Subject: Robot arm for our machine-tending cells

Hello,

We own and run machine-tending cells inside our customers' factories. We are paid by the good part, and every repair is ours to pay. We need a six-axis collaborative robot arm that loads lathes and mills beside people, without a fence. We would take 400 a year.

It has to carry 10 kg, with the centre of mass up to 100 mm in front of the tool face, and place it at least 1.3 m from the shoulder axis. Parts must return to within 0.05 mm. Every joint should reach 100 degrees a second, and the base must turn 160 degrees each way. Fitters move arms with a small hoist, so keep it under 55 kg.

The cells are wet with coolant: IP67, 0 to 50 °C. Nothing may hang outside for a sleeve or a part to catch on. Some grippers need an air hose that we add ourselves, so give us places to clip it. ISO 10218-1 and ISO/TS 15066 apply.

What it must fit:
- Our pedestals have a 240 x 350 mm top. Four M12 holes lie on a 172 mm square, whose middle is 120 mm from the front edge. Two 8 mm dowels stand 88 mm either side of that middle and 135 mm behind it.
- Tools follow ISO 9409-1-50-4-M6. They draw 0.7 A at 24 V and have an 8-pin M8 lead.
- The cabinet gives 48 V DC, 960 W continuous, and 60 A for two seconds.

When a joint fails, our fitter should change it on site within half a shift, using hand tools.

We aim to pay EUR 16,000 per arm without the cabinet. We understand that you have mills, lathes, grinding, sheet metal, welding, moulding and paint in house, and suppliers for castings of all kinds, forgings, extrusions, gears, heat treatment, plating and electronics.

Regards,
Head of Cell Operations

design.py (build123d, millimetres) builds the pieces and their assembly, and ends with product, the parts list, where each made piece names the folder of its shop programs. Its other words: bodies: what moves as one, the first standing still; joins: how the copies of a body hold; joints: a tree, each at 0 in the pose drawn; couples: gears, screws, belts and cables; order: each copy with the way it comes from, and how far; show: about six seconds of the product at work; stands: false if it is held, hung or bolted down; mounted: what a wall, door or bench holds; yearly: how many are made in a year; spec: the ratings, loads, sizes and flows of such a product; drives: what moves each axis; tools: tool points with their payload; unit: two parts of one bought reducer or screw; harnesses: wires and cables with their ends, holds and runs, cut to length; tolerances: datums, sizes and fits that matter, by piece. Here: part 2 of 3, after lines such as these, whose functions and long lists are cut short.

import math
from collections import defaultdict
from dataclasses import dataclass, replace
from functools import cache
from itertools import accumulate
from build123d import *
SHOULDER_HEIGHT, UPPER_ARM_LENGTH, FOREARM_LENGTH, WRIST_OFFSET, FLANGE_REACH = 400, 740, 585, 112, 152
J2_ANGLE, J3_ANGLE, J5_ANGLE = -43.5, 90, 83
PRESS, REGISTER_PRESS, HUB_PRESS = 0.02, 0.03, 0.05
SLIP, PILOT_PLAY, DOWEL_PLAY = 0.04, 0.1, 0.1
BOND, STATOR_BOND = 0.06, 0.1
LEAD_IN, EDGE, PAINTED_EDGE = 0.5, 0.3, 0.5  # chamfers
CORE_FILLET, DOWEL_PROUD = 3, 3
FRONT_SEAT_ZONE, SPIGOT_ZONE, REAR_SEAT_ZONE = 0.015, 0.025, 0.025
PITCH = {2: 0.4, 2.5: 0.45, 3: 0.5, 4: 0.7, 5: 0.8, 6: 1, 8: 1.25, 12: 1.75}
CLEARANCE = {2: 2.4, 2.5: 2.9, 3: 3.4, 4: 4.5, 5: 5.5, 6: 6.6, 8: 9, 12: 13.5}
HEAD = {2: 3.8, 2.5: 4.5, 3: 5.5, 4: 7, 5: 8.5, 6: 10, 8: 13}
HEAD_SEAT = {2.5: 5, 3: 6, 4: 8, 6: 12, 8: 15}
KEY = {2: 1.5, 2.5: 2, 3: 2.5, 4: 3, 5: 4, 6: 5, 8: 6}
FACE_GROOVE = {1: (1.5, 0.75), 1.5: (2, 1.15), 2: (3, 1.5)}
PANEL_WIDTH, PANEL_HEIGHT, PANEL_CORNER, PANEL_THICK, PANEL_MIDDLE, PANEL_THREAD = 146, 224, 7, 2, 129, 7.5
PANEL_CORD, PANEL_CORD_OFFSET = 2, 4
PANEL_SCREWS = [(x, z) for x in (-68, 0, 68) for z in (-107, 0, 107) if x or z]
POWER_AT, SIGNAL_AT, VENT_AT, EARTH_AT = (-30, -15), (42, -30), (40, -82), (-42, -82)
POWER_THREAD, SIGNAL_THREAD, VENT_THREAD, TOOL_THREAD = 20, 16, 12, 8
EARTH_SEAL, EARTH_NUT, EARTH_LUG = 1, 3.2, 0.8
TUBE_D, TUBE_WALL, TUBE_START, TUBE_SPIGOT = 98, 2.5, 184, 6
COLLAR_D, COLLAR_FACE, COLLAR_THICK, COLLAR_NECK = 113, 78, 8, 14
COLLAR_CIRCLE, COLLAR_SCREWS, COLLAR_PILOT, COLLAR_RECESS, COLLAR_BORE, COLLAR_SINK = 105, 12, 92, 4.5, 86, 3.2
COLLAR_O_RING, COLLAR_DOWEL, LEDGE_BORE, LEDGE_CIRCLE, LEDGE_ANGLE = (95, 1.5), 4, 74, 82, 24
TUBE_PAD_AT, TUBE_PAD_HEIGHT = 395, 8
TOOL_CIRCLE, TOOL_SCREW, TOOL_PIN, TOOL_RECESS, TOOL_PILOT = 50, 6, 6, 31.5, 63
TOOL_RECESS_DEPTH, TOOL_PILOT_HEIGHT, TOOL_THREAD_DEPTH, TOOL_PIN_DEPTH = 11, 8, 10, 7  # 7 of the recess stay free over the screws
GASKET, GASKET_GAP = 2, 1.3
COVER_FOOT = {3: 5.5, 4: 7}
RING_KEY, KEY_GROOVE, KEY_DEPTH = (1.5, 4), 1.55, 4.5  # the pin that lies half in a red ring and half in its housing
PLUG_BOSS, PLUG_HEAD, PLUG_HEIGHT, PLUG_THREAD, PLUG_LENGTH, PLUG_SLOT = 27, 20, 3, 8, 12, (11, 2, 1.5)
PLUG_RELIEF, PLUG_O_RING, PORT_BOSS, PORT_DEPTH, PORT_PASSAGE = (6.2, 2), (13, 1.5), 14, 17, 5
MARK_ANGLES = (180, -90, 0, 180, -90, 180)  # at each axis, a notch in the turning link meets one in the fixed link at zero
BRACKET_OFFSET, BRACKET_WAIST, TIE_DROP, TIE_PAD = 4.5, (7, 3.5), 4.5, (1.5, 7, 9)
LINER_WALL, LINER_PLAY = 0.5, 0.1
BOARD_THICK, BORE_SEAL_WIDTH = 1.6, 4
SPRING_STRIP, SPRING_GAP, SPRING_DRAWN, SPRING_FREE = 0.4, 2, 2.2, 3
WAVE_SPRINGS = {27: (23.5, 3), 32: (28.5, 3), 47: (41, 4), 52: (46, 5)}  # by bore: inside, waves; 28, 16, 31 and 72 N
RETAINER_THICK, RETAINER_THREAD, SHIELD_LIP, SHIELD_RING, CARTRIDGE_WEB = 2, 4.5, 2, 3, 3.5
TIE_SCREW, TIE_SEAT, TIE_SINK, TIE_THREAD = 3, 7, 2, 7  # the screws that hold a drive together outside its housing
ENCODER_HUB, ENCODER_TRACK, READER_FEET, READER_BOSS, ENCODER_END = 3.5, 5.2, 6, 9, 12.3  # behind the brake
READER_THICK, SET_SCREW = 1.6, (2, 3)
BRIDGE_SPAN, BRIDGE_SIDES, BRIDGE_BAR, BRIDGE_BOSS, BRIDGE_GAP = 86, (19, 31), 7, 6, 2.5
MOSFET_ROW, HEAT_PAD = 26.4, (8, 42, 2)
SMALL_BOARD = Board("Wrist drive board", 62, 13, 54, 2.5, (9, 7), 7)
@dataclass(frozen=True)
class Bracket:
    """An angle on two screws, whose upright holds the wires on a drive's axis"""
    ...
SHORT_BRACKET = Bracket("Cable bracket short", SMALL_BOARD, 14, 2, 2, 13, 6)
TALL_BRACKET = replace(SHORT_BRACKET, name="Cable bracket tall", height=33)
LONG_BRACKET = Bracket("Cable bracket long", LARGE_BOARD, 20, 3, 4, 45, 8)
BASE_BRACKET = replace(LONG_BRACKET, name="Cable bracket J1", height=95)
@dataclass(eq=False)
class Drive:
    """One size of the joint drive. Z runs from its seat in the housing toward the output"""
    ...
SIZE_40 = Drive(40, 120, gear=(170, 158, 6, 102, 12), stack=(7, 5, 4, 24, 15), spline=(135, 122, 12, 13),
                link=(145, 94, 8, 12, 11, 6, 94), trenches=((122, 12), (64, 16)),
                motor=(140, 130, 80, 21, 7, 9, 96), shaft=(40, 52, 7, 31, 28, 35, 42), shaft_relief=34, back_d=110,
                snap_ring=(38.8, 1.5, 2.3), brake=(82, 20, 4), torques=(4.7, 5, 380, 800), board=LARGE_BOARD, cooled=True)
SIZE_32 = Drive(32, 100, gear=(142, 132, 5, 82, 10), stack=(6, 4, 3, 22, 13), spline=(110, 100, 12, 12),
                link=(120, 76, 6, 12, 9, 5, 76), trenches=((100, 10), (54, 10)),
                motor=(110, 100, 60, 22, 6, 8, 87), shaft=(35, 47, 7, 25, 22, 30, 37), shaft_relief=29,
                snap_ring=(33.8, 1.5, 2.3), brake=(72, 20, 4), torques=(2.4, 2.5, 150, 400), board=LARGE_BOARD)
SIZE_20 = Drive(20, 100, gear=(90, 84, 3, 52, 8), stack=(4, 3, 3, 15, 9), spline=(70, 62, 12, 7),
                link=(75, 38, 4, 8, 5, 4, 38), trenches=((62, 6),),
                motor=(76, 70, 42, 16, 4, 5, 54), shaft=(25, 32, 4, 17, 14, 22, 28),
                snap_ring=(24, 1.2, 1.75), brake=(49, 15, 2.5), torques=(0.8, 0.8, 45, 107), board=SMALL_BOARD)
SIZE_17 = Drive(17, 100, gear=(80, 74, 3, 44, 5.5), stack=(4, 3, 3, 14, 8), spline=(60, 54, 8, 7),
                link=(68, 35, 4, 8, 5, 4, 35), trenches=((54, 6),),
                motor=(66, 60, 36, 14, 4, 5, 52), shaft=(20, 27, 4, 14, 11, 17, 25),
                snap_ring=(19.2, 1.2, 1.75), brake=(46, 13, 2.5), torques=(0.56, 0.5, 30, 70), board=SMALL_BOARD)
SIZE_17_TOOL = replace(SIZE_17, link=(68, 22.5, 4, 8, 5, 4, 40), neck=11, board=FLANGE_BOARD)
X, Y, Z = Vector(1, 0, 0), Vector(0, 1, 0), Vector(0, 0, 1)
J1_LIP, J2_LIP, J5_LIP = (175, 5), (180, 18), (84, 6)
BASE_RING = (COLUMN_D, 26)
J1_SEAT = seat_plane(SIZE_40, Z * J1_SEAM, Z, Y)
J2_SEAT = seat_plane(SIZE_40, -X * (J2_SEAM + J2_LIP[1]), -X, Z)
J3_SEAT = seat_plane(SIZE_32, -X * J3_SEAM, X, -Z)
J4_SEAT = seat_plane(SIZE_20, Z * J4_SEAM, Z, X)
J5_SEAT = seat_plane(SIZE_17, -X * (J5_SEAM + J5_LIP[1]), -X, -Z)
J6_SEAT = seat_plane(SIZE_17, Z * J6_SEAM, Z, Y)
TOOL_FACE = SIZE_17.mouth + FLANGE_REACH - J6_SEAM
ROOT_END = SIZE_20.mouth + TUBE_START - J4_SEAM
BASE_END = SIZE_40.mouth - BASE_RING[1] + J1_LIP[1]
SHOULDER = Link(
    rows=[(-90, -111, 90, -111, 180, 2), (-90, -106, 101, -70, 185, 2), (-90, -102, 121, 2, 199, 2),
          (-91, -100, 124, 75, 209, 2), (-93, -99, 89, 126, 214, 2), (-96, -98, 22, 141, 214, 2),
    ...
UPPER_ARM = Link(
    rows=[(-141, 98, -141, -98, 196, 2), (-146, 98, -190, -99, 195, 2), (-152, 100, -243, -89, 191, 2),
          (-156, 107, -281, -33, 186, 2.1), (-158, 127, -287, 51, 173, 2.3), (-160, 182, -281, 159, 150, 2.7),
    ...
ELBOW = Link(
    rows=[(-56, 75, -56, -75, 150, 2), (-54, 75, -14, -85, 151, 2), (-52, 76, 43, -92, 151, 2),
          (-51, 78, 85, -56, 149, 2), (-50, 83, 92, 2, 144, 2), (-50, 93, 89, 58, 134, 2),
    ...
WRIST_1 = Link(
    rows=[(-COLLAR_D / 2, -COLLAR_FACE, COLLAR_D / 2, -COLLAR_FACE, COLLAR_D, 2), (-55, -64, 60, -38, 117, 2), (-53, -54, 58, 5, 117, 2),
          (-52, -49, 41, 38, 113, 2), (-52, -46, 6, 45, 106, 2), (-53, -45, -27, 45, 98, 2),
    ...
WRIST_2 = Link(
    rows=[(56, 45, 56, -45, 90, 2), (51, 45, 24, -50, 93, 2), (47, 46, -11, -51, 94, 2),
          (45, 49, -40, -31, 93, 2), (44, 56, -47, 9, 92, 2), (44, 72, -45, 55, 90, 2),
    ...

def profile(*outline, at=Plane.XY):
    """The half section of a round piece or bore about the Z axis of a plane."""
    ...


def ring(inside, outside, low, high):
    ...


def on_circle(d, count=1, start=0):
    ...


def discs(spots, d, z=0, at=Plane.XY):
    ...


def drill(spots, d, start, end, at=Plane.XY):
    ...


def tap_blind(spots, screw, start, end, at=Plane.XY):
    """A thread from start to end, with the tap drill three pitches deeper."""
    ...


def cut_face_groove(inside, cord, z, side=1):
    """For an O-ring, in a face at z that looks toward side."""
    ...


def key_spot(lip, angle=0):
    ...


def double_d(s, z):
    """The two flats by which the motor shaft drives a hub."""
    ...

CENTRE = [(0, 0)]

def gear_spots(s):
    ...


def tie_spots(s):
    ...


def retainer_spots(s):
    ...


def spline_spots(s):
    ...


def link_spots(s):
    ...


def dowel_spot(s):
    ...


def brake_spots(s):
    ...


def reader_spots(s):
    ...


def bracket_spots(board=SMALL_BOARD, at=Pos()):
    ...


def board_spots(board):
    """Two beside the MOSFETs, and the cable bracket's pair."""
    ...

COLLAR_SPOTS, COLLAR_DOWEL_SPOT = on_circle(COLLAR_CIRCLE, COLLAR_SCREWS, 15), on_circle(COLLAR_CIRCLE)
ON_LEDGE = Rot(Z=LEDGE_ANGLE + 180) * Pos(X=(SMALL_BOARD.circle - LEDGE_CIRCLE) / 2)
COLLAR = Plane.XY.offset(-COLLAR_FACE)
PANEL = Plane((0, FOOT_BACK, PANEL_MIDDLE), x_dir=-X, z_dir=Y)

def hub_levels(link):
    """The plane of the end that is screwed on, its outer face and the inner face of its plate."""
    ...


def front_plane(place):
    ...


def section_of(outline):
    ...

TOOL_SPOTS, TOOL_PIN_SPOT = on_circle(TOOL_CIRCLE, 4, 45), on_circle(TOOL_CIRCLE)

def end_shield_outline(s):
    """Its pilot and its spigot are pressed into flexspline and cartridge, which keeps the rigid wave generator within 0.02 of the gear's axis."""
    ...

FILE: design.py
@cache
def make_end_shield(s):
    with BuildPart() as shield:
        revolve(section_of(end_shield_outline(s)))
        revolve(ring(s.retainer_d, s.brim_bore - 2 * SHIELD_RING, s.web_top, s.pilot_top), mode=Mode.SUBTRACT)  # room for the diaphragm to flex
        drill(gear_spots(s), CLEARANCE[s.screw], s.flange_top, s.shield_top)
        drill(tie_spots(s), CLEARANCE[TIE_SCREW], s.flange_top, s.shield_top)
        tap_blind(retainer_spots(s), 2, s.front_bearing, s.front_bearing + RETAINER_THREAD)
    return shield.part


@cache
def make_bearing_retainer(s):
    """With the shield's lip and the shaft's snap ring it fixes the front bearing, which takes the wave generator's thrust both ways."""
    with BuildPart() as retainer:
        revolve(ring(s.abutment, s.retainer_d, 0, RETAINER_THICK))
        drill(retainer_spots(s), CLEARANCE[2], 0, RETAINER_THICK)
    return retainer.part


def motor_shaft_outline(s):
    journal, shoulder, collar = s.shaft_d + PRESS / 2, s.shaft_d + 2, s.rotor_seat + 3
    hub, seat, brake, tail = s.hub_d + HUB_PRESS, s.rotor_seat - BOND, s.hub_d - SLIP, s.tail_d - SLIP
    end = s.brake_back - ENCODER_HUB
    rear = [(s.shaft_bore, s.wave_hub), (s.shaft_relief, s.wave_hub), (s.shaft_relief, end)] if s.shaft_relief else [(s.shaft_bore, end)]
    return ([(s.nose_d, s.nose_top, LEAD_IN), (s.nose_d, s.wave_top),
             (hub, s.wave_top, LEAD_IN), (hub, s.wave_hub), (journal, s.wave_hub, EDGE), (journal, s.front_bearing),
             (shoulder, s.front_bearing), (shoulder, s.iron_top + 2), (collar, s.iron_top + 2, EDGE), (collar, s.iron_top),
             (seat, s.iron_top), (seat, s.iron_back, LEAD_IN), (shoulder, s.iron_back), (shoulder, s.floor),
             (journal, s.floor), (journal, s.back, EDGE), (brake, s.back), (brake, s.back - 7, EDGE),
             (s.flats - EDGE, s.back - 7), (s.flats - EDGE, s.brake_back - 0.5), (tail, s.brake_back - 0.5), (tail, end, EDGE)],
            [(s.shaft_bore, s.nose_top), *rear])


def shaft_flats(s):
    """From and to, of the flats for the wave generator and for the brake's hub."""
    return [(s.wave_hub, s.wave_top), (s.back, s.back - 7)]


def snap_groove(s):
    """Bottom diameter, and the two flanks."""
    return s.snap_ring[0], s.snap_level, s.snap_level + s.snap_ring[1] + 0.1


@cache
def make_motor_shaft(s):
    bottom, low, high = snap_groove(s)
    with BuildPart() as shaft:
        revolve(section_of(motor_shaft_outline(s)))
        revolve(ring(bottom, s.d, low, high), mode=Mode.SUBTRACT)
        for start, end in shaft_flats(s):
            with BuildSketch(Plane.XY.offset(start)):
                with GridLocations(0, s.flats + 4, 1, 2):
                    Rectangle(s.shaft_d, 4)
            extrude(amount=end - start, mode=Mode.SUBTRACT)
    return shaft.part


def output_flange_outline(s):
    """A cup over the circular spline. Its outside is the track of both lips of the output seal, and the pilot of the next link."""
    outside, seal_top = s.boss_d - PILOT_PLAY, s.spline_top + BORE_SEAL_WIDTH
    return ([(outside, s.face, s.lead_in), (outside, s.skirt, EDGE)],
            [(s.bore, s.face, EDGE), (s.bore, s.tube_top), (s.tube_d + BOND, s.tube_top), (s.tube_d + BOND, seal_top, EDGE),
             (s.bore_seal_d, seal_top), (s.bore_seal_d, s.spline_top, LEAD_IN), (s.spline_d, s.spline_top), (s.spline_d, s.skirt, LEAD_IN)])


@cache
def make_output_flange(s):
    with BuildPart() as flange:
        revolve(section_of(output_flange_outline(s)))
        for circle, width in s.trenches:
            revolve(ring(circle - width, circle + width, s.mouth, s.face), mode=Mode.SUBTRACT)
        drill(spline_spots(s), CLEARANCE[s.screw], s.spline_top, s.mouth)
        drill(dowel_spot(s), s.dowel - PRESS, s.face + DOWEL_PROUD - 2 * s.dowel, s.face)
        for o_ring in s.face_rings:
            cut_face_groove(*o_ring, s.face)
        if s.neck:
            tap_blind(link_spots(s), s.link_screw, s.face, s.face - 2.25 * s.link_screw)
        else:
            drill(link_spots(s), s.link_screw, 0, s.face)
    return flange.part


def output_tube_outline(s):
    return [(s.tube_d, s.tube_top, EDGE), (s.tube_d, s.tube_back, EDGE)], [(s.bore, s.tube_top, EDGE), (s.bore, s.tube_back, EDGE)]


@cache
def make_output_tube(s):
    with BuildPart() as tube:
        revolve(section_of(output_tube_outline(s)))
    return tube.part


@cache
def make_bore_liner(s):
    """Thin PTFE tube, flared hot over both mouths of the cable bore once it is in, so that the wires touch no metal there."""
    outside, flare, low, high = s.bore - LINER_PLAY, s.tube_d - 2 * LINER_PLAY, s.tube_back, s.face
    inside = outside - 2 * LINER_WALL
    with BuildPart() as liner:
        revolve(profile((inside, low - LINER_WALL), (flare, low - LINER_WALL), (flare, low), (outside, low),
                        (outside, high), (flare, high), (flare, high + LINER_WALL), (inside, high + LINER_WALL)))
        fillet(liner.edges().filter_by(GeomType.CIRCLE).group_by(SortBy.RADIUS)[0], LINER_WALL)
    return liner.part


@cache
def make_drive_board(board):
    width, depth = board.notch
    with BuildPart() as bare:
        with BuildSketch():
            Circle(board.d / 2)
            Circle(board.bore / 2, mode=Mode.SUBTRACT)
            with PolarLocations(board.d / 2, 3):
                RectangleRounded(2 * depth, width, 2, mode=Mode.SUBTRACT)
        extrude(amount=BOARD_THICK)
        drill(board_spots(board), board.screw + 0.2, 0, BOARD_THICK)
    return bare.part


@cache
def make_heat_bridge(s):
    """It stands on the cartridge, astride the brake, in place of two standoffs; its bar lies under the row of MOSFETs."""
    (near, far), bar, feet = BRIDGE_SIDES, s.board_level + BRIDGE_GAP, board_spots(s.board)[:2]
    with BuildPart() as bridge:
        with BuildSketch(Plane.XY.offset(bar)):
            with Locations((near, 0)):
                Rectangle(far - near, BRIDGE_SPAN, align=(Align.MIN, Align.CENTER))
        extrude(amount=s.back - bar)
        drill(CENTRE, s.brake_d + 1, bar + BRIDGE_BAR, s.back)
        extrude(discs(feet, BRIDGE_BOSS, bar), -BRIDGE_GAP)
        drill(feet, CLEARANCE[s.board.screw], s.board_level, s.back)
    return bridge.part


# ---------------------------------------------------------------- Bought pieces of a drive

def rollers(s, play):
    """The track of the crossed rollers."""
    d, z, half = s.spline_d + 1, (s.brim_top + s.ring_top + 1) / 2, s.screw * 0.7 + play
    return profile((d - 2 * half, z), (d, z - half), (d + 2 * half, z), (d, z + half))


@cache
def make_roller_outer_ring(s):
    with BuildPart() as outer:
        revolve(profile((s.spline_d + 2, s.brim_top), (s.d - SLIP, s.brim_top, EDGE), (s.d - SLIP, s.ring_top, EDGE), (s.spline_d + 2, s.ring_top)))
        revolve(rollers(s, 0.03), mode=Mode.SUBTRACT)
        drill(gear_spots(s), CLEARANCE[s.screw], s.brim_top, s.ring_top)
        drill(tie_spots(s), TIE_SCREW, s.brim_top, s.brim_top + TIE_THREAD)
    return outer.part


@cache
def make_roller_inner_ring(s):
    with BuildPart() as inner:
        revolve(ring(s.cup_d + s.screw, s.spline_d, s.brim_top + 1, s.ring_top + 1))
        revolve(rollers(s, 0))
        drill(spline_spots(s), s.screw, s.ring_top + 1, s.ring_top - 2 * s.screw)
    return inner.part


@cache
def make_flexspline(s):
    pilot, inside, web = s.brim_bore, s.cup_d - 1.2, s.brim_top - 0.6
    with BuildPart() as hat:
        revolve(profile((pilot, s.shield_top), (s.rim_d, s.shield_top), (s.rim_d, s.brim_top), (s.cup_d, s.brim_top),
                        (s.cup_d, s.wave_top), (inside, s.wave_top), (inside, web), (pilot, web)))
        drill(gear_spots(s), CLEARANCE[s.screw], s.shield_top, s.brim_top)
        drill(tie_spots(s), CLEARANCE[TIE_SCREW], s.shield_top, s.brim_top)
    return hat.part


@cache
def make_circular_spline(s):
    with BuildPart() as spline:
        revolve(ring(s.cup_d + 0.3, s.spline_d - SLIP, s.ring_top + 1, s.spline_top))
        drill(spline_spots(s), CLEARANCE[s.screw], s.ring_top, s.spline_top)
    return spline.part


@cache
def make_wave_generator(s):
    outside, hub, rim, low = s.cup_d - 1.4, s.shaft_d + 6, round(s.cup_d * 0.72), s.ring_top
    with BuildPart() as cam:
        revolve(profile((0, s.wave_hub), (hub, s.wave_hub), (hub, s.wave_top - 3), (rim, s.wave_top - 3), (rim, low),
                        (outside, low), (outside, s.wave_top), (0, s.wave_top)))
        extrude(double_d(s, s.wave_hub), s.wave_top - s.wave_hub, mode=Mode.SUBTRACT)
    return cam.part


@cache
def make_stator(s):
    with BuildPart() as stator:
        revolve(ring(s.rotor_d + 1.2, s.stator_d, s.iron_back, s.iron_top))
        revolve(ring(s.rotor_d + 4, s.stator_d - 4, s.iron_back - s.winding, s.iron_top + s.winding))
    return stator.part


@cache
def make_ring(inside, outside, low, high):
    """Magnet rotor or sealing washer."""
    with BuildPart() as plain:
        revolve(ring(inside, outside, low, high))
    return plain.part


def make_rotor(s):
    return make_ring(s.rotor_seat, s.rotor_d, s.iron_back, s.iron_top)


@cache
def make_snap_ring(s):
    groove, thick, width = s.snap_ring
    with BuildPart() as clip:
        revolve(ring(groove, groove + 2 * width, s.snap_level, s.snap_level + thick), revolution_arc=340)
    return clip.part


@cache
def make_wave_spring(s):
    """Pressed from SPRING_FREE to SPRING_GAP, it preloads the rear, floating bearing; its crests reach into both seats."""
    inside, waves = WAVE_SPRINGS[s.bearing_d]
    swing, middle = (SPRING_DRAWN - SPRING_STRIP) / 2, s.spring_seat + (SPRING_GAP - SPRING_STRIP) / 2
    rims = [Edge.make_spline([(x, y, middle + swing * math.cos(k * math.pi / 4)) for k, (x, y) in enumerate(on_circle(d, 8 * waves))], periodic=True)
            for d in (inside, s.bearing_d - 0.6)]
    with BuildPart() as spring:
        add(Solid.extrude(Face.make_surface_from_curves(*rims), Z * SPRING_STRIP))
    return spring.part


def set_screw_planes(s):
    """Where the set screws of the two encoder rings bear: on the motor shaft's tail, and on the output tube."""
    return [Plane((d / 2, 0, end + 1.5), x_dir=Y, z_dir=X) for d, end in ((s.tail_d - SLIP, s.brake_back - ENCODER_HUB), (s.tube_d, s.tube_back))]


def add_encoder_balls(s, play, mode):
    with Locations((0, 0, s.brake_back - (READER_FEET + READER_BOSS) / 2)):
        Torus(s.tube_d / 2 + 2.25, 0.8 + play, mode=mode)


@cache
def make_output_encoder_ring(s):
    """Its sleeve runs in the read head's ball bearing, and so steadies the output tube's tail clear of the motor shaft."""
    with BuildPart() as track:
        revolve(ring(s.tube_d + SLIP, s.shaft_d + 6, s.brake_back - ENCODER_TRACK, s.brake_back - ENCODER_HUB - 0.6))
        revolve(ring(s.tube_d + SLIP, s.tube_d + 4, s.tube_back, s.brake_back - ENCODER_TRACK))
        add_encoder_balls(s, 0, Mode.ADD)
        drill(CENTRE, SET_SCREW[0], -1, 3, set_screw_planes(s)[1])
    return track.part


@cache
def make_motor_encoder_ring(s):
    with BuildPart() as track:
        revolve(ring(s.tail_d, s.shaft_d + 13, s.brake_back - ENCODER_HUB, s.brake_back - 0.5))
        revolve(ring(s.shaft_d + 8, s.shaft_d + 13, s.brake_back - ENCODER_TRACK, s.brake_back - ENCODER_HUB))
        drill(CENTRE, SET_SCREW[0], -1, 9, set_screw_planes(s)[0])
    return track.part


@cache
def make_encoder_head(s):
    level = s.brake_back - READER_FEET
    with BuildPart() as head:
        revolve(ring(s.tube_d + 5, s.brake_d, level - READER_THICK, level))
        revolve(ring(s.tube_d + 5, s.tube_d + 10, s.brake_back - READER_BOSS, level))
        add_encoder_balls(s, 0.02, Mode.SUBTRACT)
        extrude(discs(reader_spots(s), 4.5, level), READER_FEET)
        drill(reader_spots(s), CLEARANCE[2], level - READER_THICK, s.brake_back)
    return head.part


@cache
def make_heat_pad():
    with BuildPart() as pad:
        Box(*HEAT_PAD, align=(Align.CENTER, Align.CENTER, Align.MAX))
    return pad.part


@cache
def make_tie_pad():
    with BuildPart() as pad:
        Box(*TIE_PAD)
    return pad.part


@cache
def make_bearing_ring(s, outer):
    """One ring of a motor shaft's ball bearing; the inner one carries the row of balls."""
    with BuildPart() as bearing:
        low = s.bearing_d - s.race if outer else s.shaft_d
        revolve(profile((low, 0, EDGE), (low + s.race, 0, EDGE), (low + s.race, s.bearing_width, EDGE), (low, s.bearing_width, EDGE)))
        with Locations((0, 0, s.bearing_width / 2)):
            Torus((s.shaft_d + s.bearing_d) / 4, s.race / 2 + 0.02 * outer, mode=Mode.SUBTRACT if outer else Mode.ADD)
    return bearing.part


@cache
def make_lip_seal(shaft, outside, width, dust_lip=False):
    """DIN 3760 A, with its open side and lip toward -Z; form AS has a second lip that faces out."""
    wall = min(1.5, (outside - shaft) / 7)
    second = [(shaft - 0.1, width - 0.5), (shaft - 0.1, width - 1.1), (shaft + 1, width - 2)] * dust_lip
    with BuildPart() as seal:
        revolve(profile((outside + 0.1, 0, EDGE), (outside + 0.1, width), (shaft + 1, width), *second, (shaft + 1, 3), (shaft - 0.1, 1.8), (shaft - 0.1, 1),
                        (shaft + 1 + 2 * wall, 1), (shaft + 1 + 2 * wall, width - wall), (outside - 2 * wall, width - wall), (outside - 2 * wall, 0)))
    return seal.part


def make_input_seal(s):
    return make_lip_seal(s.shaft_d, s.bearing_d, s.bearing_width)


def make_bore_seal(s):
    return make_lip_seal(s.nose_d, s.bore_seal_d, BORE_SEAL_WIDTH)


def make_output_seal(s):
    """Both lips run on the hard anodised output flange, so that no water reaches the gear's steel. It is pressed in flush with the mouth."""
    return make_lip_seal(s.boss_d - PILOT_PLAY, s.d, s.seal_width, dust_lip=True)


@cache
def make_brake_body(s):
    with BuildPart() as body:
        revolve(ring(s.shaft_d + 5, s.brake_d, s.brake_back, s.back))
        drill(CENTRE, s.brake_circle - s.brake_screw - 2, s.back - 1.5, s.back - 4)
        drill(brake_spots(s), CLEARANCE[s.brake_screw], s.back, s.brake_back)
        drill(brake_spots(s), HEAD_SEAT[s.brake_screw], s.back - brake_grip(s), s.brake_back)
        drill(reader_spots(s), 2, s.brake_back, s.brake_back + 5)
    return body.part


def brake_grip(s):
    return 11 if s.brake_screw < 4 else 13


@cache
def make_brake_disc(s):
    """It floats on the shaft's flats, between the brake's two plates."""
    with BuildPart() as disc:
        extrude(discs(CENTRE, s.shaft_d + 4, s.back - 7), 6)
        extrude(discs(CENTRE, s.brake_circle - s.brake_screw - 3, s.back - 3.8), 2.1)
        extrude(double_d(s, s.back - 7), 6, mode=Mode.SUBTRACT)
    return disc.part


# ---------------------------------------------------------------- Standard parts

def hexagon(across, z=0):
    with BuildSketch(Plane.XY.offset(z)) as flats:
        RegularPolygon(across / 2, 6, major_radius=False, rotation=30)
    return flats.sketch


@cache
def make_screw(d, length):
    """ISO 4762"""
    with BuildPart() as screw:
        revolve(profile((0, d), (HEAD[d], d, d / 10), (HEAD[d], 0), (d, 0), (d, -length, d / 10), (0, -length)))
        extrude(hexagon(KEY[d], d), -0.55 * d, mode=Mode.SUBTRACT)
    return screw.part


@cache
def make_button_screw(d, length):
    """ISO 7380"""
    head, height = 1.9 * d, 0.55 * d
    with BuildPart() as screw:
        with BuildSketch(Plane.XZ):
            with BuildLine():
                Polyline((d / 2, height), (0, height), (0, -length), (d / 2, -length), (d / 2, 0), (head / 2, 0), (head / 2, d / 10))
                RadiusArc((d / 2, height), (head / 2, d / 10), d)
            make_face()
        revolve()
        extrude(hexagon(d - 1, height), -0.35 * d, mode=Mode.SUBTRACT)
    return screw.part


@cache
def make_set_screw(d, length):
    """ISO 4026"""
    with BuildPart() as screw:
        revolve(profile((0, 0), (d, 0, d / 10), (d, -length, d / 4), (0, -length)))
        extrude(hexagon(0.45 * d), -0.4 * d, mode=Mode.SUBTRACT)
    return screw.part


@cache
def make_dowel(d, length):
    """ISO 2338"""
    with BuildPart() as dowel:
        revolve(profile((0, 0), (d, 0, min(d / 10, 0.4)), (d, length, min(d / 10, 0.4)), (0, length)))
    return dowel.part


@cache
def make_nut(d, across, height):
    with BuildPart() as nut:
        extrude(hexagon(across), height)
        drill(CENTRE, d, 0, height)
    return nut.part


def standoff_floor(length):
    return max(length - 8, 1.5)


@cache
def make_standoff(d, length):
    with BuildPart() as standoff:
        extrude(hexagon(2 * d - 1), length)
        extrude(discs(CENTRE, d), -2 * d)
        drill(CENTRE, d, length, standoff_floor(length))
    return standoff.part


@cache
def make_socket(thread, inside, across, shell, outside, pins):
    """A round panel socket: a thread toward -Z, a hexagon that bears on z = 0, and the shell that takes the plug."""
    with BuildPart() as socket:
        extrude(discs(CENTRE, thread), -inside)
        extrude(hexagon(across), outside / 5)
        extrude(discs(CENTRE, shell), outside)
        drill(CENTRE, shell - 2.5, outside, outside / 2)
        extrude(discs(on_circle(shell * 0.4, pins), shell / 10, outside / 2), outside / 3)
    return socket.part


@cache
def make_vent():
    with BuildPart() as vent:
        revolve(profile((0, -10), (VENT_THREAD, -10), (VENT_THREAD, 0), (16, 0), (16, 8, 1.5), (0, 8)))
        extrude(hexagon(17), 4)
    return vent.part


@cache
def make_o_ring(inside, cord):
    with BuildPart() as o_ring:
        Torus((inside + cord) / 2, cord / 2)
    return o_ring.part


# ---------------------------------------------------------------- Where the pieces go, and in which order

SHOULDER_AT = Pos(Z=SHOULDER_HEIGHT)
UPPER_ARM_AT = SHOULDER_AT * Rot(X=J2_ANGLE)
ELBOW_AT = UPPER_ARM_AT * Pos(Z=UPPER_ARM_LENGTH) * Rot(X=J3_ANGLE)
WRIST_1_AT = ELBOW_AT * Pos(Z=FOREARM_LENGTH)
WRIST_2_AT = WRIST_1_AT * Pos(X=-WRIST_OFFSET) * Rot(X=J5_ANGLE)
PANEL_AT = PANEL.location


@dataclass
class Axle:
    """One of the six axes: its drive's seat on the link before it, and the same place on the link after it."""

    name: str
    drive: Drive
    on: str
    moves: str
    seat: Location
    hub: Location
    travel: tuple
    speed: float
    bracket: Bracket = None  # behind its board; no wires pass through J6


# The controller limits each range; there are no hard stops
AXES = J1, J2, J3, J4, J5, J6 = [
    Axle("J1 base", SIZE_40, "base", "shoulder", J1_SEAT.location, J1_SEAT.location, (-180, 180), 120, BASE_BRACKET),
    Axle("J2 shoulder", SIZE_40, "shoulder", "upper arm", SHOULDER_AT * J2_SEAT.location, UPPER_ARM_AT * J2_SEAT.location,
         (J2_ANGLE - 130, J2_ANGLE + 130), 120, LONG_BRACKET),
    Axle("J3 elbow", SIZE_32, "upper arm", "elbow", UPPER_ARM_AT * UPPER_ARM.seat.location, ELBOW_AT * J3_SEAT.location,
         (-150 - J3_ANGLE, 150 - J3_ANGLE), 150, LONG_BRACKET),
    Axle("J4 forearm roll", SIZE_20, "elbow", "forearm", ELBOW_AT * J4_SEAT.location, ELBOW_AT * J4_SEAT.location, (-180, 180), 180, SHORT_BRACKET),
    Axle("J5 wrist bend", SIZE_17, "forearm", "wrist", WRIST_1_AT * J5_SEAT.location, WRIST_2_AT * WRIST_2.hub.location,
         (J5_ANGLE - 180, J5_ANGLE + 180), 180, SHORT_BRACKET),
    Axle("J6 flange roll", SIZE_17_TOOL, "wrist", "flange", WRIST_2_AT * J6_SEAT.location * Rot(Z=90), WRIST_2_AT * J6_SEAT.location,
         (-360, 360), 180),
]

CAST, WROUGHT, STRONG, STEEL, SHEET = "aluminium A356", "aluminium 6061-T6", "aluminium 7075-T6", "alloy steel 42CrMo4", "stainless steel 304"
SOFT_SHEET, PTFE = "aluminium 5052-H32", "PTFE"
SPONGE = "foam"  # closed-cell silicone
WHITE, RED = "white paint", "#c8231e paint"
BALL_BEARINGS = {20: 6704, 25: 6705, 35: 6807, 40: 6808}  # all C3: the pressed, warm motor shaft uses up a normal clearance
GRAMS = {  # by gear size: 40, 32, 20, 17
    "Crossed roller bearing outer ring": (1340, 850, 240, 195), "Crossed roller bearing inner ring": (960, 610, 170, 120),
    "Flexspline": (330, 175, 60, 45), "Circular spline": (660, 390, 110, 75), "Wave generator": (480, 280, 70, 45),
    "Motor stator": (1195, 725, 267, 180), "Motor rotor": (420, 232, 77, 53), "Brake": (480, 370, 125, 110), "Brake disc": (45, 35, 14, 12),
    "Ball bearing outer ring": (16, 14, 4, 3), "Ball bearing inner ring": (17, 15, 4, 3), "Encoder read head": (26, 21, 11, 9),
    "Motor encoder ring": (20, 18, 12, 10), "Output encoder ring": (20, 17, 11, 8), "Output seal": (90, 60, 21, 15)}

pieces, places, bodies, joins, order, tolerances = {}, defaultdict(list), defaultdict(list), [], [], {}


def point(at, x=0, y=0, z=0):
    return [round(v, 3) for v in (at * Pos(x, y, z)).position]


def way(at, x=0, y=0, z=1):
    return [round(v, 6) for v in (at * Pos(x, y, z)).position - at.position]


def put(piece, body, *ats):
    first = len(places[piece]) + 1
    copies = [f"{piece}-{first + k}" for k in range(len(ats))]
    places[piece] += ats
    bodies[body] += copies
    return copies


def made(piece, material, finish, body, at):
    pieces.setdefault(piece, {"folder": piece.lower().replace(" ", "_"), "material": material, "finish": finish})
    return put(piece, body, at)


def bought(piece, what, body, *ats, **words):
    pieces[piece] = {"bought": what, **words}
    return put(piece, body, *ats)


def thread(d, start, end, spot=(0, 0), male=False, pitch=None):
    return {"male": male, "d": d, "pitch": pitch or PITCH[d], "from": [*spot, start], "to": [*spot, end]}


def screws(d, length, body, at, spots, z, side=1):
    """Cap screws 12.9 in zinc flake, whose heads bear at level z, on the side given. Their thread lock also seals through holes."""
    ats = [at * Pos(x, y, z) * Rot(X=90 - 90 * side) for x, y in spots]
    return bought(f"Screw M{d}x{length}, thread lock", f"ISO4762 M{d}x{length}", body, *ats, finish="zinc steel")


def standoffs(d, length, body, at, spots):
    return bought(f"Standoff M{d}x{length}", f"hexagon spacer M{d} x {length}, male and female", body, *[at * Pos(x, y) for x, y in spots],
                  finish="brass", material="brass C360", threads=[thread(d, 0, -2 * d, male=True), thread(d, length, standoff_floor(length))])


def face_o_ring(inside, cord, body, at, z, side=1):
    return bought(f"Face O-ring {inside}x{cord}", f"ORING {inside}x{cord}", body, at * Pos(Z=z - side * FACE_GROOVE[cord][1] / 2),
                  finish="black rubber", material="rubber NBR")


def stock_length(least):
    return min(length for length in (6, 8, 10, 12, 16, 20, 25, 30, 35, 40, 45, 50) if length >= least)


def step(copies, at, travel):
    """These go in along Z of the place at, from the side that travel's sign gives."""
    return {"put": copies, "from": way(at, z=math.copysign(1, travel)), "travel": abs(travel)}


def group(name, steps, at, travel):
    return [{"group": name, "steps": steps}, step(["@" + name], at, travel)]


def join(first, second, how):
    joins.append([first[0], second[0], how])


def hold(piece, at, **band):
    feature, drawing = {"at": at, **band}, tolerances.setdefault(piece, {"general": "ISO 2768-mK", "features": []})
    if feature not in drawing["features"]:
        drawing["features"].append(feature)


def hold_size(piece, size, d, z, at=Plane.XY, **more):
    hold(piece, point(at.location, 0, d / 2, z), size=size, **more)


def hold_face(piece, place, d, z):
    hold(piece, point(Pos(), 0, d / 2, z), place=place)


def hold_drive_fits(s, flange):
    """The diameters that centre motor and gear, and the faces that set the shaft's end play, the spring's gap and the encoder's gap."""
    cartridge, shield, shaft = (f"{piece} {s.size}" for piece in ("Motor cartridge", "End shield", "Motor shaft"))
    side = Plane.XY.rotated((0, 0, 90))
    for piece, size, d, z in (
            (flange, "h7", s.boss_d - PILOT_PLAY, s.mouth), (flange, "H7", s.spline_d, s.spline_top - 2),
            (flange, "H8", s.bore_seal_d, s.spline_top + 2), (flange, "H8", s.tube_d + BOND, s.tube_top - 1), (f"Output tube {s.size}", "h8", s.tube_d, 0),
            (shield, "H8", s.bearing_d, s.input_seal + 2),
            (shaft, "js5", s.shaft_d + PRESS / 2, s.front_bearing + 2), (shaft, "js5", s.shaft_d + PRESS / 2, s.floor - 2),
            (shaft, "js6", s.hub_d + HUB_PRESS, s.wave_hub + 2), (shaft, "h8", s.rotor_seat - BOND, s.iron_top - 2)):
        hold_size(piece, size, d, z, side)
    for piece, size, d, z in ((cartridge, "H6", s.stator_d + STATOR_BOND, s.iron_top), (shield, "js6", s.brim_bore + REGISTER_PRESS, s.shield_top + 1)):
        hold_size(piece, size, d, z, side)
        tolerances[piece]["datums"] = [point(side.location, 0, s.circle / 2, s.flange_top), point(side.location, 0, d / 2, z)]
    # These are finished in one chucking with the register that is their datum
    for piece, size, d, z, zone in ((cartridge, "H6", s.bearing_d, s.floor - 2, REAR_SEAT_ZONE),
                                    (shield, "H6", s.bearing_d, s.front_bearing + 2, FRONT_SEAT_ZONE),
                                    (shield, "js6", s.stator_d + STATOR_BOND + REGISTER_PRESS, s.flange_top - 0.5, SPIGOT_ZONE)):
        hold_size(piece, size, d, z, side, position=zone)
    for piece, d, z in ((shield, s.bearing_d - 1, s.snap_level), (shield, s.bearing_d + 2, s.front_bearing), (shaft, s.shaft_d + 1, s.front_bearing),
                        (shaft, s.shaft_d - 0.4, snap_groove(s)[2])):
        hold_face(piece, 0.05, d, z)
    for piece, d, z in ((cartridge, s.bearing_d - 1, s.spring_seat), (cartridge, s.bearing_d + 2, s.back), (shaft, s.shaft_d + 1, s.floor),
                        (shaft, s.tail_d - 2, s.brake_back - ENCODER_HUB)):
        hold_face(piece, 0.1, d, z)


def fit_dowel(d, body, at, holder):
    dowel = bought(f"Dowel {d}", f"ISO2338 {d}x{2 * d}", body, at * Pos(Z=DOWEL_PROUD - 2 * d))
    join(dowel, holder, "press")
    return dowel


def fit_bracket(axle, end, kind, body, at, lifted, *way_out):
    """The steps that put a cable bracket with its pad on one side of an axis."""
    size, spots = kind.board.screw, bracket_spots(kind.board)
    steps = [step(standoffs(size, kind.lift, body, at, spots), at, 20)] if lifted else []
    at = at * Pos(Z=kind.lift * lifted)
    bracket, waist = made(kind.name, SOFT_SHEET, "aluminium", body, at), at * Pos(-BRACKET_OFFSET, 0, kind.height - TIE_DROP)
    pad = bought("Tie pad", "self-adhesive silicone pad {} x {} x {}".format(*TIE_PAD), body, waist * Pos(TIE_PAD[0] / 2, 0, 0.5),
                 finish="light grey rubber", material="silicone")
    join(pad, bracket, "glue")
    axle.copies[f"{end} bracket"], axle.ties[end] = bracket[0], waist * Pos(X=TIE_PAD[0])
    return [*steps, {"group": f"{axle.name[:2]} {end} bracket", "steps": [{"put": bracket}, step(pad, at * Rot(Y=90), 10)]},
            {"put": [f"@{axle.name[:2]} {end} bracket"], "path": [way(at, z=30), *way_out]},
            step(screws(size, stock_length(kind.thick + 1.5 * size), body, at, spots, kind.thick), at, 20)]

def fit_drive(axle):
    """Builds a drive on the bench, and screws it into its housing."""
    s, at, hub, fixed, output, fast = axle.drive, axle.seat, axle.hub, axle.on, axle.moves, f"{axle.name[:2]} rotor"

    def unit(piece, what, body, place=at, finish="steel", **words):
        if piece in GRAMS:
            words["grams"] = GRAMS[piece][(40, 32, 20, 17).index(s.size)]
        return bought(f"{piece} {s.size}", what, body, place, finish=finish, **words)

    gear = f"strain wave reducer size {s.size}, {s.ratio}:1, high-torque hat type, with crossed roller bearing"
    motor = f"frameless servo motor {s.stator_d} x {s.iron}, 48 V, {s.torques[0]} N m"
    brake = f"spring-applied hollow brake 48 V, {s.torques[1]} N m"
    encoder = f"dual absolute magnetic encoder, 17 and 19 bits on two separate channels, bore {s.tube_d}, its output ring in a ball bearing of its own"
    bearing = f"ball bearing {BALL_BEARINGS[s.shaft_d]}-2Z/C3, {s.shaft_d} x {s.bearing_d} x {s.bearing_width}"
    rubber = {"finish": "black rubber", "material": "rubber FKM"}

    cartridge = made(f"Motor cartridge {s.size}", WROUGHT, "aluminium", fixed, at)
    shield = made(f"End shield {s.size}", WROUGHT, "aluminium", fixed, at)
    retainer = made(f"Bearing retainer {s.size}", SHEET, "steel", fixed, at * Pos(Z=s.front_bearing - RETAINER_THICK))
    shaft = made(f"Motor shaft {s.size}", STEEL, "steel", fast, at)
    flange = made(f"Output flange {'J6' if s.neck else s.size}", STRONG, "aluminium", output, hub)
    tube = made(f"Output tube {s.size}", WROUGHT, "aluminium", output, hub)
    board = made(s.board.name, "FR4", "green", fixed, at * Pos(Z=s.board_level) * Rot(X=180))
    stator, rotor = unit("Motor stator", motor, fixed, finish="copper"), unit("Motor rotor", motor, fast)
    front, rear = (unit("Ball bearing inner ring", bearing, fast, at * Pos(Z=z)) + unit("Ball bearing outer ring", bearing, fixed, at * Pos(Z=z))
                   for z in (s.front_bearing, s.floor - s.bearing_width))
    spring = unit("Wave spring", f"wave spring washer for a bore of {s.bearing_d}, strip {SPRING_STRIP}, free height {SPRING_FREE}", fixed,
                  material="spring steel", flexible=True)
    # Both lips on the motor shaft face the gear's grease: one keeps it from the motor, one from the bore and so from the brake
    seal = unit("Input seal", f"shaft lip seal {s.shaft_d} x {s.bearing_d} x {s.bearing_width} FKM", fixed,
                at * Pos(Z=s.input_seal + s.bearing_width) * Rot(X=180), **rubber)
    bore_seal = unit("Bore seal", f"shaft lip seal {s.nose_d} x {s.bore_seal_d} x {BORE_SEAL_WIDTH} FKM", output, hub * Pos(Z=s.spline_top), **rubber)
    snap_ring = unit("Snap ring", f"snap ring WR{s.shaft_d} for a shaft", fast, finish="blackened steel", material="spring steel", flexible=True)
    wave, spline, hat = unit("Wave generator", gear, fast), unit("Circular spline", gear, output, hub), unit("Flexspline", gear, fixed)
    reducer = (wave + spline + hat
               + unit("Crossed roller bearing outer ring", gear, fixed,
                      threads=[thread(TIE_SCREW, s.brim_top, s.brim_top + TIE_THREAD, spot) for spot in tie_spots(s)])
               + unit("Crossed roller bearing inner ring", gear, output, hub,
                      threads=[thread(s.screw, s.ring_top + 1, s.ring_top - 2 * s.screw, spot) for spot in spline_spots(s)]))
    disc = unit("Brake disc", brake, fast)
    magnet = unit("Brake", brake, fixed, finish="blackened steel", threads=[thread(2, s.brake_back, s.brake_back + 5, spot) for spot in reader_spots(s)])
    # Set screws hold both encoder rings, so that brake, seals and gear can be taken off again
    radial = [{**thread(SET_SCREW[0], 0, 0), "from": point(plane.location), "to": point(plane.location, z=wall)}
              for plane, wall in zip(set_screw_planes(s), (7.7, 2))]
    motor_ring = unit("Motor encoder ring", "motor ring of " + encoder, fast, threads=radial[:1])
    head = unit("Encoder read head", encoder, fixed, finish="blue plastic") + unit("Output encoder ring", encoder, output, hub, threads=radial[1:])
    tops = [on * plane.offset(SET_SCREW[1]).location for on, plane in zip((at, hub), set_screw_planes(s))]
    set_screws = [step(bought("Set screw M2x3, thread lock", "ISO4026 M2x3", body, place, finish="blackened steel"), place, 20)
                  for body, place in zip((fast, output), tops)]
    tie_length = stock_length(s.brim_top - TIE_SINK + 4)
    ties = bought(f"Button screw M{TIE_SCREW}x{tie_length}, thread lock", f"ISO7380 M{TIE_SCREW}x{tie_length}", fixed,
                  *[at * Pos(x, y, TIE_SINK) * Rot(X=180) for x, y in tie_spots(s)], finish="zinc steel")
    o_ring = unit("O-ring", f"ORING {s.groove_d:g}x{s.cord}", fixed, at * Pos(Z=s.groove_at), "black rubber", material="rubber NBR")
    size, length, top = s.board.screw, s.back - s.board_level, s.board_level - BOARD_THICK
    posts = standoffs(size, length, fixed, at * Pos(Z=s.back) * Rot(X=180), board_spots(s.board)[2 * s.cooled:])
    dowel = fit_dowel(s.dowel, output, hub * Pos(*dowel_spot(s)[0], s.face), flange)
    axle.copies = {"stator": stator[0], "rotor": rotor[0], "wave": wave[0], "spline": spline[0], "brake": magnet[0], "encoder": head[0], "board": board[0]}
    axle.ties = {}

    electronics, lining = [step(posts, at, -50)], []
    if s.cooled:
        bridge = made("Heat bridge", WROUGHT, "aluminium", fixed, at)
        pad = bought("Thermal pad", "insulating thermal gap pad, 6 W/mK, self-adhesive, {} x {} x {}".format(*HEAT_PAD), fixed,
                     at * Pos(MOSFET_ROW, 0, s.board_level + BRIDGE_GAP), finish="blue rubber", material="silicone")
        join(pad, bridge, "glue")
        electronics += [step(bridge, at, -50), step(pad, at, -20)]
    screwed = board_spots(s.board)[:2 if axle.bracket else 4]
    electronics += [step(board, at, -20), step(screws(size, stock_length(8 + length * s.cooled), fixed, at, screwed, top, -1), at, -60)]
    if axle.bracket:
        electronics += fit_bracket(axle, "rear", axle.bracket, fixed, at * Pos(Z=top) * Rot(X=180), True)
        lining = [step(made(f"Bore liner {s.size}", PTFE, "white plastic", output, hub), at, s.face - s.tube_back + 10)]
        pieces[f"Bore liner {s.size}"]["set"] = True

    hold_drive_fits(s, flange[0].rpartition("-")[0])
    for first, second in ((front, shaft), (rear, shaft), (wave, shaft), (seal, shield), (bore_seal, flange), (shield, cartridge), (hat, shield)):
        join(first, second, "press")
    for first, second in ((stator, cartridge), (rotor, shaft), (tube, flange)):
        join(first, second, "glue")  # anaerobic retaining compound for 175 C

    # The gear's faces are closed with flange sealant, which is undrawn
    joint, far = axle.name[:2], s.face - s.board_level + 20
    order.extend(group(f"{joint} drive", [
        {"put": cartridge}, step(stator, at, far), step(spring, at, far),
        *group(f"{joint} motor shaft", [
            {"put": shaft}, step(rotor, at, -far), step(rear, at, -far),
            *group(f"{joint} end shield", [{"put": shield}, step(front, at, -20), step(retainer, at, -20),
                                           step(screws(2, 6, fixed, at, retainer_spots(s), s.front_bearing - RETAINER_THICK, -1), at, -20)], at, far),
            step(snap_ring, at, far), step(seal, at, far)], at, far),
        step(reducer, at, far), step(ties, at, -50),
        *group(f"{joint} output", [{"put": flange}, step(bore_seal, at, -20), step(tube, at, -20), *lining, step(dowel, at, 20)], at, far),
        step(screws(s.screw, stock_length(s.mouth - s.ring_top + s.screw), output, hub, spline_spots(s), s.mouth), at, 50),
        step(magnet + disc, at, -50),
        step(screws(s.brake_screw, stock_length(brake_grip(s) + 5), fixed, at, brake_spots(s), s.back - brake_grip(s), -1), at, -40),
        step(motor_ring, at, -20), set_screws[0], step(head, at, -20),
        step(screws(2, 12, fixed, at, reader_spots(s), s.brake_back - READER_FEET - READER_THICK, -1), at, -20),
        set_screws[1], *electronics,
        step(o_ring, at, -far)], at, far + 20))
    order.append(step(screws(s.screw, stock_length(s.ring_top + 1.5 * s.screw), fixed, at, gear_spots(s), s.ring_top), at, 80))


def fit_seal(axle, housing, red_ring, width, lip):
    """The output seal goes into the housing's mouth, or into the red ring that is keyed and bonded on it; O-rings go into the output face."""
    s, at = axle.drive, axle.seat
    if red_ring:
        shoulder = axle.hub * Pos(Z=s.mouth - width) * Rot(Z=MARK_ANGLES[AXES.index(axle)])
        holder = made(red_ring, WROUGHT, RED, axle.on, shoulder)
        key = bought("Ring key", "ISO2338 {}x{}".format(*RING_KEY), axle.on, shoulder * Pos(*key_spot(lip)[0]))
        hold_size(red_ring, "H8", s.d, width - 2)
        hold_size(red_ring, "H8", lip[0] + BOND, 2)
        join(holder, housing, "glue")
        join(key, housing, "glue")
        order.extend([step(key, at, 60), step(holder, at, 60)])
    seal = bought(f"Output seal {s.size}", f"shaft lip seal {s.boss_d} x {s.d} x {s.seal_width} NBR, with dust lip", axle.on,
                  at * Pos(Z=s.mouth - s.seal_width), finish="black rubber", material="rubber NBR", grams=GRAMS["Output seal"][(40, 32, 20, 17).index(s.size)])
    join(seal, holder if red_ring else housing, "press")
    order.extend([step(seal, at, 40), *[step(face_o_ring(*o_ring, axle.moves, axle.hub, s.face), at, 20) for o_ring in s.face_rings]])


def screw_to_output(axle):
    """The link's screws, driven through its open cover or end."""
    s, at = axle.drive, axle.hub
    order.append(step(screws(s.link_screw, stock_length(s.plate + 1.5 * s.link_screw), axle.moves, at, link_spots(s), s.face + s.plate), at, 40))


def fit_link(piece, link, at, before, after, red_ring=None):
    """A cast link goes on the axis before it, and takes the drive of the axis after it."""
    housing = made(piece, CAST, WHITE, after.on, at)
    hold_size(piece, "H7", link.drive.d, link.drive.brim_top, link.seat)
    if red_ring:
        hold_size(piece, "h8", link.lip[0], link.end - 2, link.seat)
    if before:
        hold_size(piece, "H7", before.drive.boss_d, before.drive.face - 0.5, link.hub)
        order.append(step(housing, before.hub, 60))
        screw_to_output(before)
        plate = before.hub * Pos(Z=before.drive.hub_back) * Rot(Z=link.bracket_turn)
        order.extend(fit_bracket(before, "front", TALL_BRACKET, after.on, plate, before.drive.link_circle < SMALL_BOARD.circle))
    else:
        hold_size(piece, "H7", COLLAR_PILOT, 2, COLLAR)
        hold_size("Forearm collar", "h7", COLLAR_PILOT - PILOT_PLAY, 1)
        collar = at * COLLAR.location
        order.extend([step(face_o_ring(*COLLAR_O_RING, after.on, collar, 0), collar, 20), step(housing, collar, 20)])
        for screw, (x, y) in zip(screws(3, 10, after.on, collar, COLLAR_SPOTS, COLLAR_SINK - COLLAR_THICK, -1), COLLAR_SPOTS):
            order.append({"put": [screw], "path": [way(collar, z=-20), way(collar, x, y, 0)]})
        order.extend(fit_bracket(J4, "front", SHORT_BRACKET, after.on, collar * Pos(Z=hub_levels(link)[2]) * ON_LEDGE, False,
                                 way(at * link.covers[0].plane.location, z=70)))
    fit_drive(after)
    fit_seal(after, housing, red_ring, link.red_ring[1], link.lip)
    if link.plug:
        port = front_plane(link.plug).location
        seat = at * port * Pos(Z=1 - PLUG_HEIGHT)
        order.extend(group(f"{after.name[:2]} port plug", [{"put": made("Port plug", WROUGHT, WHITE, after.on, seat)},
                                                           step(face_o_ring(*PLUG_O_RING, after.on, seat, 0, -1), seat, -20)], seat, 20))
        pieces["Port plug"]["threads"] = [thread(PLUG_THREAD, 0, -PLUG_LENGTH, male=True)]
        pieces[piece]["threads"] = [{**thread(PLUG_THREAD, 0, 0), "from": point(port), "to": point(port, z=-PLUG_HEIGHT - PLUG_LENGTH)}]


def fit_forearm():
    """The tube is TIG welded to its two ends and its pad, and the beads are dressed flush; the collar is then faced to length and dowelled."""
    root = made("Forearm root", WROUGHT, WHITE, "forearm", J4.hub)
    tube = made("Forearm tube", WROUGHT, WHITE, "forearm", J4.hub * Pos(Z=ROOT_END))
    collar = made("Forearm collar", WROUGHT, WHITE, "forearm", WRIST_1_AT * COLLAR.location)
    beside = ELBOW_AT * Pos(Z=TUBE_PAD_AT) * Rot(Y=-90) * Pos(Z=TUBE_D / 2 + TUBE_PAD_HEIGHT)
    pad = made("Forearm pad", WROUGHT, WHITE, "forearm", beside)
    for first, second in ((tube, root), (collar, tube), (pad, tube)):
        join(first, second, "weld")
    hold_size("Forearm root", "H7", SIZE_20.boss_d, SIZE_20.face - 0.5)
    dowel = fit_dowel(COLLAR_DOWEL, "forearm", WRIST_1_AT * COLLAR.location * Pos(*COLLAR_DOWEL_SPOT[0]), collar)
    order.extend(group("forearm", [{"put": root}, step(tube, J4.hub, 20), step(collar, J4.hub, 20), step(pad, beside, 20), step(dowel, J4.hub, 20)],
                       J4.hub, 30))
    screw_to_output(J4)


def fit_tool_flange():
    floor = TOOL_FACE - TOOL_RECESS_DEPTH
    flange = made("Tool flange", STRONG, "aluminium", "flange", J6.hub)
    for size, d, z in (("h8", TOOL_PILOT, TOOL_FACE - 3), ("H7", TOOL_RECESS, TOOL_FACE - 3), ("H7", J6.drive.boss_d, J6.drive.face - 0.5)):
        hold_size("Tool flange", size, d, z)
    hold("Tool flange", [*TOOL_PIN_SPOT[0], TOOL_FACE - 3], d=TOOL_PIN, size="H7", position=0.05)
    order.extend([step(flange, J6.hub, 40), step(screws(4, 20, "flange", J6.hub, link_spots(J6.drive), floor), J6.hub, 40)])


def fit_outlets():
    """A sealed screw shuts the wrist's test port. The tool's socket lies on the wrist, clear of whatever is bolted to the flange."""
    port, outlet = (at * front_plane(link.outlet[0]).location for at, link in ((WRIST_1_AT, WRIST_1), (WRIST_2_AT, WRIST_2)))
    socket = bought("Tool socket", "M8 panel socket, 8 pins, 30 V 1.5 A, with leads, IP67 with its own O-ring", "wrist", outlet, finish="steel", grams=6,
                    threads=[thread(TOOL_THREAD, 0, -WRIST_2.outlet[2], male=True, pitch=1)])
    order.extend([step(screws(*WRIST_1.outlet[1:3], "forearm", port, CENTRE, 0), port, 20), step(socket, outlet, 20)])


def fit_cover(name, housing, link, number, body, link_at):
    cover = link.covers[number]
    at, (u, v) = link_at * cover.plane.location, max(cover.spots, key=lambda spot: spot[1])
    beside = (u, v - COVER_FOOT[cover.screw] / 2 - 0.5)
    hold(housing, point(cover.plane.location, *beside), place=0.1)
    hold(f"{name} cover", [*beside, GASKET_GAP], place=0.05)
    cap, gasket = made(f"{name} cover", CAST, WHITE, body, at), made(f"{name} gasket", SPONGE, "white rubber", body, at * Pos(Z=(GASKET_GAP - GASKET) / 2))
    join(gasket, cap, "glue")
    order.extend([
        *group(f"{name.lower()} cover", [{"put": cap}, step(gasket, at, -20)], at, 140),
        step(screws(cover.screw, stock_length(cover.head_seat + 1.3 * cover.screw), body, at, cover.spots, cover.head_seat), at, 90)])


def fit_panel():
    """Sockets and vent come with their own seals. The panel bears on bare metal, and so earths the base."""
    steps = [{"put": made("Connector panel", SHEET, "stainless steel", "base", PANEL_AT)}]
    for piece, what, spot, d, length, grams in (("Power socket", "M23 panel socket, 48 V 28 A, IP67", POWER_AT, POWER_THREAD, 14, 70),
                                                ("Signal socket", "M16 panel socket, 6 pins, 60 V, IP67", SIGNAL_AT, SIGNAL_THREAD, 12, 20),
                                                ("Vent", "membrane vent plug M12, IP67", VENT_AT, VENT_THREAD, 10, 12)):
        at = PANEL_AT * Pos(*spot)
        steps += [step(bought(piece, what, "base", at * Pos(Z=PANEL_THICK), finish="steel", grams=grams,
                              threads=[thread(d, 0, -length, male=True, pitch=1.5)]), at, 30),
                  step(bought(f"Lock nut M{d}", f"ISO4035 M{d}x1.5", "base", at * Rot(X=180)), at, -30)]
    earth = PANEL_AT * Pos(*EARTH_AT)
    steps += [step(bought("Earth seal", "bonded sealing washer M4, 4.1 x 7.2 x 1", "base", earth * Pos(Z=PANEL_THICK), finish="stainless steel", material=SHEET), earth, 30),
              step(screws(4, 12, "base", earth, CENTRE, PANEL_THICK + EARTH_SEAL), earth, 30),
              *[step(bought("Earth nut", "ISO4032 M4", "base", earth * Pos(Z=-depth) * Rot(X=180)), earth, -30) for depth in (0, EARTH_NUT + EARTH_LUG)]]
    o_ring = bought("Panel O-ring", "silicone O-ring, 50 Shore A, cord 2, 198 inside when round", "base", PANEL_AT * Pos(Z=-FACE_GROOVE[PANEL_CORD][1] / 2),
                    finish="light grey rubber", material="silicone")
    order.extend([step(o_ring, PANEL_AT, 20), *group("panel", steps, PANEL_AT, 40), step(screws(4, 8, "base", PANEL_AT, PANEL_SCREWS, PANEL_THICK), PANEL_AT, 20)])


base_copy = made("Base", CAST, WHITE, "base", Pos())
order.append({"put": base_copy})
fit_drive(J1)
fit_seal(J1, base_copy, "Base ring", BASE_RING[1], J1_LIP)
hold_size("Base", "H7", SIZE_40.d, SIZE_40.brim_top, J1_SEAT)
hold_size("Base", "h8", J1_LIP[0], BASE_END - 2, J1_SEAT)
fit_link("Shoulder housing", SHOULDER, SHOULDER_AT, J1, J2)
fit_link("Upper arm", UPPER_ARM, UPPER_ARM_AT, J2, J3)
fit_link("Elbow housing", ELBOW, ELBOW_AT, J3, J4, "Forearm ring")
fit_forearm()
fit_link("Wrist 1 housing", WRIST_1, WRIST_1_AT, None, J5)
fit_link("Wrist 2 housing", WRIST_2, WRIST_2_AT, J5, J6, "Flange ring")
fit_tool_flange()
fit_outlets()
fit_panel()
fit_cover("Shoulder", "Shoulder housing", SHOULDER, 0, "shoulder", SHOULDER_AT)
fit_cover("Arm hub", "Upper arm", UPPER_ARM, 0, "upper arm", UPPER_ARM_AT)
fit_cover("Arm head", "Upper arm", UPPER_ARM, 1, "upper arm", UPPER_ARM_AT)
fit_cover("Elbow", "Elbow housing", ELBOW, 0, "elbow", ELBOW_AT)
fit_cover("Wrist 1", "Wrist 1 housing", WRIST_1, 0, "forearm", WRIST_1_AT)
fit_cover("Wrist 2", "Wrist 2 housing", WRIST_2, 0, "wrist", WRIST_2_AT)


# ---------------------------------------------------------------- Wiring
# +48 V, 20 A: from the cabinet's contactor and 20 A breaker, which lets 60 A through for the two seconds of a move, to the power socket,
#   and on in AWG12 from board to board (plug J1 in, J2 out) as far as J3. There a slow fuse of 6.3 A (plug J8) guards the wrist's AWG20.
#   The cabinet's chopper holds the rail under 54 V when the arm brakes.
# +48V_AUX, 0.75 A: each board's fused branch for its brake and its logic. +5 V, 1 A and +3.3 V, 0.15 A are made from it.
# +24 V, 0.8 A: made, switched and limited to 1.5 A on the flange's board (plug J9), for the tool. The tool has its own RS-485 line.
# STO1, STO2, 24 V, 3 mA, and their return STO_COM: from the cabinet's stop button to the signal socket, and on with the CAN bus (J4 in, J5 out).
#   Each cuts one half of every bridge by gates of its own; where either drops, the brakes fall.
# Position, speed and force are limited on two channels. Each board has a controller and a monitor, each with its own regulator, clock,
#   encoder, current amplifiers and CAN transceiver. They compare their values, both report to the cabinet, and either stops the joint alone.
# The cabinet reads the cell's safety scanner on two channels and sends its state to every monitor by CAN, numbered and with a checksum.
#   Where that message is missing, late or wrong, or there is no scanner, the monitors hold the lower speed for work beside people.
# FREE, 48 V, 0.5 A: from the cabinet's battery, fuse and hold-to-run release button. It feeds logic and brakes but no bridge, so that one
#   brake at a time can be lifted after a stop or a power cut, and the arm pushed off a person.
# The loose wires through J1 to J5 are laid untwisted at the middle of each axis's range.
# On each board plug J3 feeds the motor, J6 the brake, and J7 reads both encoders. PE goes to the panel's earth screw.

BUS = {"CANH": "yellow", "CANL": "green", "STO1": "white", "STO_COM": "brown", "STO2": "grey", "FREE": "violet"}
BRAKE_LINES = [("+48V_AUX", "red"), ("BRAKE", "blue")]
ENCODER_LINES = [("+5V", "red"), ("GND", "black"), ("ENC1_CLK", "yellow"), ("ENC1_DATA", "green"),
                 ("+3V3B", "orange"), ("GND", "blue"), ("ENC2_CLK", "white"), ("ENC2_DATA", "grey")]
TOOL_LINES = {"RS485_A": "white", "RS485_B": "brown", "DI2": "green", "DI1": "yellow", "+24V": "red", "DO2": "pink", "DO1": "blue", "GND": "black"}
LEADS = {  # by gear size: the motor's wire, its diameter and amps; free lengths of the leads of motor, brake and encoder
    40: ("AWG12", 3, 21, (116, 55, 43)), 32: ("AWG16", 2.1, 12, (106, 58, 41)),
    20: ("AWG20", 1.4, 4.8, (74, 46, 34)), 17: ("AWG20", 1.4, 3.4, (69, 46, 34))}
BUNDLE, TIE_BOW = {"AWG12": 6, "AWG20": 4}, (5, -15, 15)  # beyond a high tie the wires turn back to their plugs
CAN_PAIR = {"kind": "2x0.05 twisted pair robot cable", "d": 1.4}


def plug(axle, reference, **words):
    return {"board": axle.copies["board"], "ref": reference, **words}


def tie(axle, end, gauge):
    return {"tie": axle.copies[f"{end} bracket"], "at": point(axle.ties[end], BUNDLE[gauge] / 2), "along": way(axle.ties[end])}


def supply(start, end, gauge, amps, plus="+48V"):
    return [[net, f"{start}.{pin}", f"{end}.{pin}", f"{gauge} flex PTFE {colour}", amps] for pin, net, colour in ((1, "GND", "black"), (2, plus, "red"))]


def lines(start, end, nets, kind="AWG26 flex PTFE", amps=0.05):
    return [[net, f"{start}.{pin}", f"{end}.{pin}", f"{kind} {colour}", amps] for pin, (net, colour) in enumerate(nets, 1)]


def bus(start, end, wires=()):
    """The CAN pair, and beside it the stop and release lines and any other wires."""
    cores = [[net, str(pin), str(pin), BUS[net], 0.05] for pin, net in enumerate(("CANH", "CANL"), 1)]
    return {"wires": [*wires, *lines(start, end, BUS.items())[2:-1], lines(start, end, BUS.items(), amps=0.5)[-1]],
            "cables": [{**CAN_PAIR, "from": start, "to": end, "cores": cores}]}


def drive_leads(axle):
    """The leads of motor, brake and encoder, each through its own notch in the board."""
    s, (gauge, d, amps, lengths) = axle.drive, LEADS[axle.drive.size]
    at, brake_side, encoder_side = (axle.seat * Rot(Z=angle) for angle in (0, -120, 120))
    hole, coils, notch = s.lead_circle / 2, s.iron_back - s.winding, s.board.d / 2 - s.board.notch[1] / 3
    phases = {str(pin): point(at, hole + x, y, coils) for pin, (x, y) in enumerate(on_circle(1.2 * d, 3, -120), 1)}
    for (name, copy, reference, side, end, wires), length in zip((
            ("motor", "stator", "J3", at, {"at": point(at, hole, 0, coils), "out": way(at, z=-1), "pins": phases},
             lines("unit", "board", zip("UVW", ("brown", "black", "grey")), f"{gauge} PTFE", amps)),
            ("brake", "brake", "J6", brake_side, {"at": point(brake_side, s.brake_d / 2, 0, s.brake_back + 3)},
             lines("unit", "board", BRAKE_LINES, "AWG28 PTFE", 0.25)),
            ("encoder", "encoder", "J7", encoder_side, {"at": point(encoder_side, s.brake_d / 2, 0, s.brake_back - READER_FEET - READER_THICK / 2)},
             lines("unit", "board", ENCODER_LINES, "AWG28 PTFE", 0.1))), lengths):
        yield {"name": f"{axle.name[:2]} {name} leads", "after": axle.copies["board"], "wires": wires,
               "ends": {"unit": {"on": axle.copies[copy], "by": "lead", "out": way(side, 1, 0, 0), "row": way(side, 0, 1, 0), **end},
                        "board": plug(axle, reference, fitted_in_place=name == "motor")},
               "runs": [["unit", length, point(side, notch, 0, s.board_level), "board"]]}


def trunk(axle, onward, gauge, amps, lengths, mounts=(), past=()):
    """Loose wires that twist in the drive's lined bore between two padded ties, and go on through the link to the next board."""
    holds = {end: tie(axle, end, gauge) for end in ("rear", "front")}
    outlet, plus = ("J8", "+48V_OUT>+48V") if axle is J3 else ("J2", "+48V")
    holds |= {f"mount {k}": {"by": "tape", "on": copy, "at": point(at), "along": way(at)} for k, (copy, at) in enumerate(mounts, 1)}
    names, later = list(holds), {"keyed": "colour", "after": f"@{onward.name[:2]} drive"}
    legs = [("power out", "rear"), ("bus out", "rear"), *zip(names, names[1:]), (names[-1], "power in"), (names[-1], "bus in")]
    bow = [point(axle.ties["rear"], *TIE_BOW)] * (axle.bracket is not SHORT_BRACKET)
    led = {"power out": bow, "bus out": bow, "mount 1": past}
    runs = [[start, length, *led.get(start, ()), end] for (start, end), length in zip(legs, lengths)]
    return {"name": f"{axle.name[:2]} to {onward.name[:2]}", "after": f"@{axle.name[:2]} front bracket", "holds": holds,
            "ends": {"power out": plug(axle, outlet, keyed="colour", fitted_in_place=axle.drive.size < 32),
                     "bus out": plug(axle, "J5", keyed="colour", fitted_in_place=axle.drive.size < 20),  # only bare contacts pass the smallest bore
                     "power in": plug(onward, "J1", **later), "bus in": plug(onward, "J4", **later)},
            "runs": [{"via": run, "cover": "braid"} if "mount" in run[-1] else run for run in runs],
            **bus("bus out", "bus in", supply("power out", "power in", gauge, amps, plus))}
